**Hand-over after the visit: bellows suction cup for a gripper bar**

The customer makes small electrical components on its own lines. It lifts moulded covers straight from the press with light pick-and-place arms. Stacks vary in height and covers lie askew, so it wants a bellows vacuum suction cup that makes up for both. We should plan for 20,000 a year.

- **Load:** 0.12 kg per cup, lifted level. At 0.6 bar below atmosphere, fully drawn in, it must give 2.3 N. A snagged cover may pull with 6.7 N; the cup must stay on its mounting.
- **Movement:** 7 mm of stroke and 12° of tilt to any side, returning by itself when vented.
- **Covers:** the smooth spot is 22 mm across, and the arm lands within 1.5 mm of its middle. Surfaces run from -20 to 180 °C, dry and free of oil.
- **Gripper bar (exists already):** M5 ports, 6H, 5.5 mm deep, countersunk to 5 mm, with an 8 mm spot face, 24 mm apart. From spot face to sealing edge there is 28 mm at most.
- **Fitting it:** their spanner is 7 mm across flats and 4 mm thick. They tighten to 1 N m, often with sealant in the port.
- **Air:** a clear way of at least 2 mm, or the cycle slows.
- **Mass:** 3 g at most, since the arms are light and fast.
- **Wear:** line staff must change what wears by hand, without glue, and not throw away what is still good.
- **Cost:** 1.40 euros to make, complete, with tooling that 20,000 a year can carry.

We can draw on the usual for our trade: presses for rubber and plastics, stamping, milling and turning, a toolroom, finishing and an assembly bench, with outside suppliers for castings, springs, plating and heat treatment.

---

## What the cup has to do

A 0.12 kg cover weighs 0.12 × 9.81 = 1.18 N. The 2.3 N asked for is 1.95 times that, which leaves room for about 9 m/s² of upward acceleration.

There are three load cases:

- **Lifting:** 2.3 N at -0.6 bar, with the bellows drawn in.
- **Snagging:** 6.7 N along the axis, trying to pull the rubber off its mounting.
- **Tightening:** 1 N m on a hollow M5 thread, possibly greased by sealant. This is by far the hardest case for the metal.

## How many folds fit under the bar

The 7 mm stroke calls for folds, and the 28 mm of headroom limits them.

| Layout | Stroke | Spot face to lip | Verdict |
|---|---|---|---|
| Lip cone alone | under 3 mm; the cone is only about 3 mm tall | shortest | too little stroke |
| One full fold and the lip | 7 mm | 24.2 mm | chosen |
| Two full folds and the lip | more than needed | about 31 mm, as a fold adds some 7 mm | too tall |

The chosen cup is 19.2 mm high, under a 5 mm hexagon. The rubber is guide, hinge, return spring and seal at once, so no sliding pieces add mass or cost.

## Fitting the lip to the spot

The lip is 16.4 mm across and seals on a 15.8 mm circle. If its cone flattens completely about the waist, it reaches 2 × (4.2 + 4.0/cos 36°) = 18.3 mm. On a level cover, with 1.5 mm of landing error each way, it needs 21.3 mm of the 22 mm spot. On a 12° slope the lip also swings about the neck's root, by some 10.4 × tan 12° = 2.2 mm sideways, and could need 25.7 mm. A 20 mm lip on the same waist would flatten to 22.7 mm and miss the spot even when centred.

The sealing circle encloses 196 mm². Folding the bellows fully takes an estimated 1.6 N. Lifting 2.3 N as well needs (2.3 + 1.6)/0.06 = 65 mm² of effective area, a third of what the lip encloses. I estimate 3.1 N of net lift at full stroke, which a test must confirm.

## A bellows that closes far enough

The neck's lower face is 9.8 mm above the lip. When the bellows closes, at most three walls stack in that height: lip 0.7 mm, lower cone 0.7 mm and upper cone up to 1.0 mm. That leaves at least 7.4 mm, just over the stroke. The folds probably start to touch at about 6 mm, so the last millimetre is stiffer.

The fold is 17 mm outside and the waist 9.8 mm, with an 8.4 mm bore. The upper cone thickens from 0.7 to 1.0 mm toward the neck to steady the load. The lip thins to 0.5 mm at its edge, so it follows the cover.

A 12° slope makes a height difference of 15.8 × sin 12° = 3.3 mm across the seal, well inside the stroke.

## Rubber for a hot cover

| Rubber | At 180 °C | At -20 °C | Verdict |
|---|---|---|---|
| Nitrile | hardens and cracks | usable | out |
| Fluoro rubber | good | close to its stiffening point | out; also dearer |
| Silicone, 50 Shore A | good | soft | chosen |

Silicone does badly in oil, but the covers are dry.

## Holding rubber on metal without glue

Bonding the rubber to the metal would seal well, but every worn lip would take a good fitting with it. A wire clamp adds a piece and a tool. I push the cup over a barbed stem instead.

- The collar is 4.5 mm free and stretches 18% over a 5.3 mm shank. That is the air seal.
- Behind the 3.8 mm collar sits a 6.5 mm head with a flat back. After its 0.2 mm edge rounding, the flat still covers 7.2 mm², so 6.7 N presses at 0.9 MPa.
- The head tapers to 4.4 mm, so its tip enters the free collar.
- The underside of the hexagon stops the rubber.

I estimate that the head holds 12 N without friction, still to be tested.

## The thin neck under the thread

The hexagon must seat on the spot face, so the thread runs out into a relief. The port's crests are at 4.13 mm, and a 4 mm relief passes under them. Over a 2.5 mm bore it leaves π/4 × (4² − 2.5²) = 7.7 mm² of metal.

With dry faces (friction 0.15), 1 N m pulls with 1,000/(0.13 + 0.15 × (2.6 + 3.0)) = 1,030 N; 0.13 mm stands for the pitch, 2.6 mm for the thread's flanks and 3.0 mm for the seat. That is 135 MPa, or 160 MPa with the twist. With sealant on thread and seat (friction 0.10) the pull is about 1,450 N and the combined stress 210 MPa. A slippery sealant (friction 0.08) lets it pull with 1,000/(0.13 + 0.08 × 5.6) = 1,730 N, which brings 245 MPa with the twist.

| Fitting material | Fitting mass | Whole cup | At 245 MPa |
|---|---|---|---|
| Brass | 3.1 g | 4.4 g, too heavy | |
| Glass-filled nylon | lightest | | breaks |
| Aluminium 6061-T6 | 1.0 g | 2.3 g | yields, at 240 MPa |
| Aluminium 7075-T6, chosen | 1.0 g | 2.3 g | holds; yields above 400 MPa |

At 210 MPa 6061-T6 would have only 14% in hand, and a slippery sealant would use that up. So the fitting is 7075-T6, though its bar is dearer.

The standard 3.7 mm relief would leave 5.8 mm², and the pull of 1,730 N alone would reach 300 MPa. A 3 mm bore would leave 5.5 mm² and reach about 310 MPa. 7075-T6 would bear either, but with less left for a spanner turned too far. So the relief stays at 4 mm and the bore at 2.5 mm.

## Making 20,000 a year

| Piece | Material | Process | What it asks of the shape |
|---|---|---|---|
| Fitting | aluminium 7075-T6 | sawn from 7 mm hexagon bar, turned in two chuckings, tumbled | flats come with the bar; all else is round |
| Bellows cup | silicone, 50 Shore A | compression moulded, deflashed by tumbling, post-cured | every undercut inside must stretch off the core |

The cost aim settles the shape of the fitting's bar, and the thin neck its alloy. Hexagon bar saves milling the flats. Thread, seat and bore are cut in one chucking, so they run true to each other.

The volume calls for a steel mould with several cavities; whether 20,000 a year can carry it isn't shown yet. Its middle plate is split, because the waist is undercut from outside. One core forms the whole air way, so no parting line crosses the lip's underside. On stripping, the 8.4 mm waist stretches 86% over the core's 15.6 mm disc, and the 4.5 mm ring under the pocket stretches 18%. Soft silicone takes both, as it usually breaks only above 200%.

## Air, assembly and service

Air runs from the lip through the waist, the fold and a 5 mm passage into the fitting's 2.5 mm bore. There are no hoses, cables or bought parts in the cup; sealant, ejector and valve belong to the gripper.

1. Check the lip for tears and flash, and blow out the bore.
2. Wet the stem with water, never oil.
3. Grip the neck and push the cup on until it meets the hexagon all round.
4. Let it dry, then try seal, stroke and return on a smooth plate.
5. Screw it into the port by the hexagon, to 1 N m at most.

A worn cup should pull off by hand while the fitting stays in the bar.

## Check against the brief

| Target | Verdict |
|---|---|
| 0.12 kg, 2.3 N at -0.6 bar | to be tested; 3.1 N estimated |
| Stays on at 6.7 N | to be tested; 12 N estimated |
| 7 mm stroke and return | to be tested; geometry leaves 7.4 mm |
| 12° tilt | to be tested; takes 3.3 mm across the lip, so not at full stroke, where the folds are closed |
| 22 mm spot, 1.5 mm error | met on level covers, 21.3 mm; missed at 12° of tilt, up to 25.7 mm |
| -20 to 180 °C, dry | met: the silicone's range; the fitting touches no cover |
| M5 port, 5.5 mm deep, 8 mm spot face | met: 5 mm stud, 7.8 mm over corners |
| Ports 24 mm apart | met: two flattened lips leaning together need 2 × (10.4 sin 12° + 9.15 cos 12°) = 22.2 mm |
| 28 mm headroom | met: 24.2 mm |
| 7 mm spanner, 4 mm thick | met: hexagon 5 mm high |
| 1 N m | met: 210 MPa with sealant and 245 MPa with a slippery one, where 7075-T6 yields above 400 |
| 2 mm air way | met: 2.5 mm |
| 3 g | met: 2.3 g |
| Wear part changed by hand | no glue, and the fitting stays: met; the force to pull a cup off is to be tested |
| 1.40 euros | not costed; served by hexagon bar, two pieces and no bonding. Turning, moulding, assembly and the mould's share per cup must be added up before the mould is ordered |

Weak spots, open until settled as named:

- Nothing stops a spanner turned too far. With a slippery sealant the neck could yield from about 1 × 400/245 = 1.6 N m, so I state the 1 N m limit on the product's data sheet. The customer must also be asked to use a torque-limited spanner.
- The cup drops its load when vacuum fails, so the gripper needs a non-return valve between cup and ejector, with the vent on the cup's side. Whether the customer has or will fit one is yet to be asked.
- On steeply tilted covers the lip may miss the smooth spot, and nothing tells the arm which way a cover leans. Before the cup's mould is released, the lip must become smaller and, as it then pulls less, the folds thinner, with suction, stroke and return worked out and tested again.
- Oil on the covers would shorten the cup's life; the brief rules it out.

The model doesn't have the smaller lip and thinner folds yet: it still has the 16.4 mm lip and the thicker folds.

design.py (build123d, millimetres) builds the pieces and their assembly, and ends with product, the parts list, where each made piece names the folder of its shop programs. Its other words: bodies: what moves as one, the first standing still; joins: how the copies of a body hold; joints: a tree, each at 0 in the pose drawn; holds_by: the pair that keeps a setting, or hand, or load; order: each copy with the way it comes from, and how far; show: about six seconds of the product at work; stands: false if it is held, hung or bolted down; mounted: what a wall, door or bench holds; flexes: a piece that bends as the hinge; part_of: the larger machine; carries: the load of its use; yearly: how many are made in a year; spec: the ratings, loads, sizes and flows of such a product; turn: leaves its place by turning; tools: tool points with their payload; tolerances: datums, sizes and fits that matter, by piece.

FILE: design.py
"""Bellows suction cup, 1.5 folds, 16 mm: a silicone cup pushed over a hollow M5 male fitting."""
from math import cos, radians, sin, tan

from build123d import *


# Bellows cup, outside. The lip seals on z = 0; the cones' angles count from the level.
CUP_H = 19.2
LIP_D = 16.4
LIP_ANGLE = 36
WAIST_D = 9.8  # under the fold
WAIST_R = 0.5
LOWER_ANGLE = 37
FOLD_D = 17
FOLD_R = 1.2
UPPER_ANGLE = 49
NECK_D = 10.2
SWELL_D = 10.9
SWELL_DEPTH = 3
SWELL_END = 7.4
TOP_D = 10.7
TOP_R = 0.3
BLEND_R = 0.5

# Bellows cup, inside. Depths count from its top. Collar and pocket have their free sizes, so they lie inside the stem.
WALL = 0.7  # at the waist and the fold
LIP_WALL = 0.5  # the lip thins toward its edge
NECK_DEPTH = 9.4  # lower face of the thick neck, on which the folds close
CHAMBER_D = 9.6  # the upper cone thickens toward the neck and steadies the load
COLLAR_D = 4.5  # stretches over the shank and seals there
COLLAR_L = 3.8  # and the shank's length
MOUTH = 0.3  # lead-in for the stem
POCKET_D = 5.3  # takes the stem's head
POCKET_DEPTH = 6.6
RIB_DEPTH = 7.1  # lower side of the ring that closes the pocket
PASSAGE_D = 5

# Fitting. The underside of the hexagon is z = 0.
THREAD_D = 5  # M5 x 0.8 - 6g, ISO 261: mates with an M5 vacuum port
PITCH = 0.8
THREAD_L = 5  # the port's washer or sealant is fitted with the robot's holder
TIP_CHAMFER = 0.5
RELIEF_D = 4  # under the thread's root and the port's crests (4.13); DIN 76's 3.7 would cost the hollow neck a quarter of its section
# The thread runs right out into the relief, so that the hexagon seats on the port's spot face.
RELIEF_L = 2 * PITCH
RELIEF_R = 0.4
HEX_AF = 7  # mates with a 7 mm spanner, ISO 272
HEX_H = 5
HEX_D = 7.8  # over the blunted corners
HEX_CHAMFER_ANGLE = 30
BORE_D = 2.5
BORE_CHAMFER = 0.15
SHANK_D = 5.3  # stretches the collar by 12 to 23% over the rubber's tolerance
HEAD_D = 6.5  # its flat back catches behind the collar
HEAD_LAND = 0.6
HEAD_R = 0.2  # keeps the head from cutting the rubber
STEM_L = 6.4
STEM_TIP_D = 4.4  # enters the free collar

STROKE = 7  # the folds touch from 6 on and lie solid on the neck's lower face at about 8
TILT = 12  # to each side
VACUUM_BAR = 0.6  # below the outside air
SUCTION_N = 2.3  # at that vacuum and the full stroke
PULL_OFF_N = 6.7  # tears the lip off the work
PAYLOAD_KG = 0.12  # half of the suction force
GRAMS = 2.3
TIGHTENING_NM = 1  # at most; the neck under the thread then sees 160 MPa dry, 210 with sealant on thread and seat, 245 with a slippery one

# The three cones follow each other from the lip upward, tangent to the bends between them.
SEAL = (LIP_D / 2 - LIP_WALL * sin(radians(LIP_ANGLE)), 0)
LIP_EDGE = (LIP_D / 2, LIP_WALL * cos(radians(LIP_ANGLE)))
WAIST_X = WAIST_D / 2 + WAIST_R
WAIST_Z = LIP_EDGE[1] + (LIP_D / 2 - WAIST_X) * tan(radians(LIP_ANGLE)) + WAIST_R / cos(radians(LIP_ANGLE))
FOLD_X = FOLD_D / 2 - FOLD_R
FOLD_Z = WAIST_Z + (FOLD_X - WAIST_X) * tan(radians(LOWER_ANGLE)) + (WAIST_R + FOLD_R) / cos(radians(LOWER_ANGLE))
ROOT_Z = FOLD_Z + (FOLD_X - NECK_D / 2) * tan(radians(UPPER_ANGLE)) + FOLD_R / cos(radians(UPPER_ANGLE))
CEILING_Z = CUP_H - NECK_DEPTH

TIP_Z = HEX_H + THREAD_L
HEX_CHAMFER = (HEX_D - HEX_AF) / 2 * tan(radians(HEX_CHAMFER_ANGLE))
RELIEF_FLANK = (THREAD_D - RELIEF_D) / 2  # at 45 degrees


def bend_points(x, z, radius, angles):
    """Points on an arc about (x, z), at angles from the outward radial."""
    return [(x + radius * cos(radians(a)), z + radius * sin(radians(a))) for a in angles]


def bends(depth):
    """Start, middle and end of the waist's arc and of the fold's, at a depth under the outer skin."""
    return (bend_points(WAIST_X, WAIST_Z, WAIST_R + depth, (270 - LIP_ANGLE, 180, 90 + LOWER_ANGLE)),
            bend_points(FOLD_X, FOLD_Z, FOLD_R - depth, (LOWER_ANGLE - 90, 0, 90 - UPPER_ANGLE)))


def corners(sketch, *points):
    """The sketch's vertices at these points."""
    return [sketch.vertices().sort_by_distance(point)[0] for point in points]


def cup_skin():
    """Half section of all that the cup's outside encloses."""
    waist, fold = bends(0)
    root, rim = (NECK_D / 2, ROOT_Z), (TOP_D / 2, CUP_H)
    slim, swell = (NECK_D / 2, CUP_H - SWELL_END), (SWELL_D / 2, CUP_H - SWELL_DEPTH)
    turn = ((slim[0] + swell[0]) / 2, (slim[1] + swell[1]) / 2)
    with BuildSketch(Plane.XZ) as skin:
        with BuildLine():
            Polyline(rim, (0, CUP_H), (0, 0), SEAL, LIP_EDGE, waist[0])
            ThreePointArc(*waist)
            Line(waist[2], fold[0])
            ThreePointArc(*fold)
            Polyline(fold[2], root, slim)
            TangentArc(slim, turn, tangent=(0, 1))
            TangentArc(swell, turn, tangent=(0, -1))
            TangentArc(swell, rim, tangent=(0, 1))
        make_face()
        fillet(corners(skin, root), BLEND_R)
        fillet(corners(skin, rim), TOP_R)
    return skin.sketch


def cup_room():
    """Half section of the air way: lip, waist, fold chamber, passage, pocket and collar."""
    waist, fold = bends(WALL)
    chamber, passage = (CHAMBER_D / 2, CEILING_Z), (PASSAGE_D / 2, CEILING_Z)
    with BuildSketch(Plane.XZ) as room:
        with BuildLine():
            Polyline((0, CUP_H), (0, 0), SEAL, waist[0])
            ThreePointArc(*waist)
            Line(waist[2], fold[0])
            ThreePointArc(*fold)
            Polyline(fold[2], chamber, passage, (PASSAGE_D / 2, CUP_H - RIB_DEPTH),
                     (COLLAR_D / 2, CUP_H - RIB_DEPTH), (COLLAR_D / 2, CUP_H - POCKET_DEPTH),
                     (POCKET_D / 2, CUP_H - COLLAR_L), (COLLAR_D / 2, CUP_H - COLLAR_L),
                     (COLLAR_D / 2, CUP_H - MOUTH), (COLLAR_D / 2 + MOUTH, CUP_H), (0, CUP_H))
        make_face()
        fillet(corners(room, chamber, passage), BLEND_R)
    return room.sketch


def make_bellows_cup():
    with BuildPart() as cup:
        revolve(cup_skin(), axis=Axis.Z)
        revolve(cup_room(), axis=Axis.Z, mode=Mode.SUBTRACT)
    return cup.part


def make_fitting():
    head = [(HEAD_D / 2, -COLLAR_L - HEAD_LAND), (HEAD_D / 2, -COLLAR_L)]
    tip = (STEM_TIP_D / 2, -STEM_L)
    relief = [(RELIEF_D / 2, HEX_H), (RELIEF_D / 2, HEX_H + RELIEF_L - RELIEF_FLANK)]
    with BuildPart() as fitting:
        # Turned outline: head, shank, the hexagon's chamfered corners, relief and thread
        with BuildSketch(Plane.XZ) as outline:
            with BuildLine():
                Polyline((0, -STEM_L), tip, *head, (SHANK_D / 2, -COLLAR_L), (SHANK_D / 2, 0),
                         (HEX_AF / 2, 0), (HEX_D / 2, HEX_CHAMFER), (HEX_D / 2, HEX_H - HEX_CHAMFER), (HEX_AF / 2, HEX_H),
                         *relief, (THREAD_D / 2, HEX_H + RELIEF_L), (THREAD_D / 2, TIP_Z - TIP_CHAMFER),
                         (THREAD_D / 2 - TIP_CHAMFER, TIP_Z), (0, TIP_Z), close=True)
            make_face()
            fillet(corners(outline, tip, head[1]), HEAD_R)
            fillet(corners(outline, *relief), RELIEF_R)
        revolve(axis=Axis.Z)
        # Spanner flats
        with BuildSketch():
            RegularPolygon(HEX_AF / 2, 6, major_radius=False)
        extrude(amount=TIP_Z, both=True, mode=Mode.INTERSECT)
        # Air bore
        Hole(BORE_D / 2)
        chamfer(fitting.edges().filter_by(GeomType.CIRCLE).filter_by(lambda e: abs(e.radius - BORE_D / 2) < 1e-6), BORE_CHAMFER)
    return fitting.part


if __name__ == "__main__":
    assembly = Compound(children=[
        Location((0, 0, CUP_H)) * make_fitting(),  # Fitting-1
        Location((0, 0, 0)) * make_bellows_cup(),  # Bellows cup-1
    ])

product = {
    "name": "Bellows suction cup, 1.5 folds, 16 mm, M5 male",
    "yearly": 20000,
    "pieces": {
        "Fitting": {"folder": "fitting", "material": "aluminium 7075-T6", "finish": "aluminium",
                    "threads": [{"male": True, "d": THREAD_D, "pitch": PITCH, "from": [0, 0, HEX_H + RELIEF_L], "to": [0, 0, TIP_Z]}]},
        "Bellows cup": {"folder": "bellows_cup", "material": "silicone", "finish": "#d8e5dc translucent matt silicone"},  # 50 Shore A
    },
    # Only the bellows and the lip move; the neck, which is one piece with them, stays with the fitting
    "bodies": {"fitting": ["Fitting-1"], "lip": ["Bellows cup-1"]},
    "joins": [["Bellows cup-1", "Fitting-1", "snap"]],  # the collar closes behind the head; a firm pull takes a worn cup off
    # The bellows is guide, hinge and return spring; vacuum or the work moves it, with about 1.6 N for the stroke.
    "joints": [{"name": "bellows", "type": "turn-slide", "on": "fitting", "moves": "lip",
                "at": [0, 0, (ROOT_Z + CEILING_Z) / 2], "axis": [0, 0, 1], "about": [0, 1, 0],
                "range": {"slide": [0, STROKE], "turn": [-TILT, TILT]}, "flexes": "Bellows cup-1", "holds_by": "load"}],
    # No drives, cables or boards: the ejector, its valve and the vacuum switch belong to the robot.
    "tools": [{"on": "Bellows cup-1", "at": [0, 0, 0], "payload_kg": PAYLOAD_KG}],
    "carries": [{"on": ["Bellows cup-1"], "newtons": SUCTION_N}],
    "order": [{"put": ["Fitting-1"]},
              {"put": ["Bellows cup-1"], "from": [0, 0, -1], "travel": STEM_L + 2}],
    # The lip finds a slanted face, vacuum draws the bellows in and holds, and venting lets it spring back.
    "show": [{"move": {"bellows.turn": TILT}, "seconds": 1.1},
             {"move": {"bellows.turn": -TILT}, "seconds": 1.3},
             {"move": {"bellows.turn": 0}, "seconds": 0.6},
             {"move": {"bellows.slide": STROKE}, "seconds": 1.3},
             {"move": {"bellows.slide": STROKE}, "seconds": 0.6},
             {"move": {"bellows.slide": 0}, "seconds": 1.1}],
    "stands": False,
    "mounted": ["Fitting-1"],
    "part_of": "vacuum gripper of a pick-and-place robot",
    "tolerances": {"Fitting": {"general": "ISO 2768-mK", "datums": [[0, (THREAD_D + HEX_AF) / 4, HEX_H], [SHANK_D / 2, 0, -COLLAR_L / 2]],
                               "features": [{"at": [SHANK_D / 2, 0, -COLLAR_L / 2], "size": "h10", "ra": 1.6},
                                            {"at": [HEAD_D / 2, 0, -COLLAR_L - HEAD_LAND / 2], "size": "h11"},
                                            {"at": [RELIEF_D / 2, 0, HEX_H + (RELIEF_L - RELIEF_FLANK) / 2], "size": "js10"}]}},
    "spec": {"size": [FOLD_D, FOLD_D, CUP_H + TIP_Z], "grams": GRAMS, "mates": [["Fitting-1", "M5"]], "celsius": [-20, 180],  # the silicone's range
             "tightening_newton_metres": TIGHTENING_NM,
             "flows": [{"of": "vacuum", "bar": VACUUM_BAR, "in": [0, 0, 1], "out": [0, 0, CUP_H + TIP_Z - 1], "bore": BORE_D}],
             "loads": [{"on": "Bellows cup-1", "newtons": PULL_OFF_N, "way": [0, 0, -1], "at": [SEAL[0], 0, 0]}]},
}
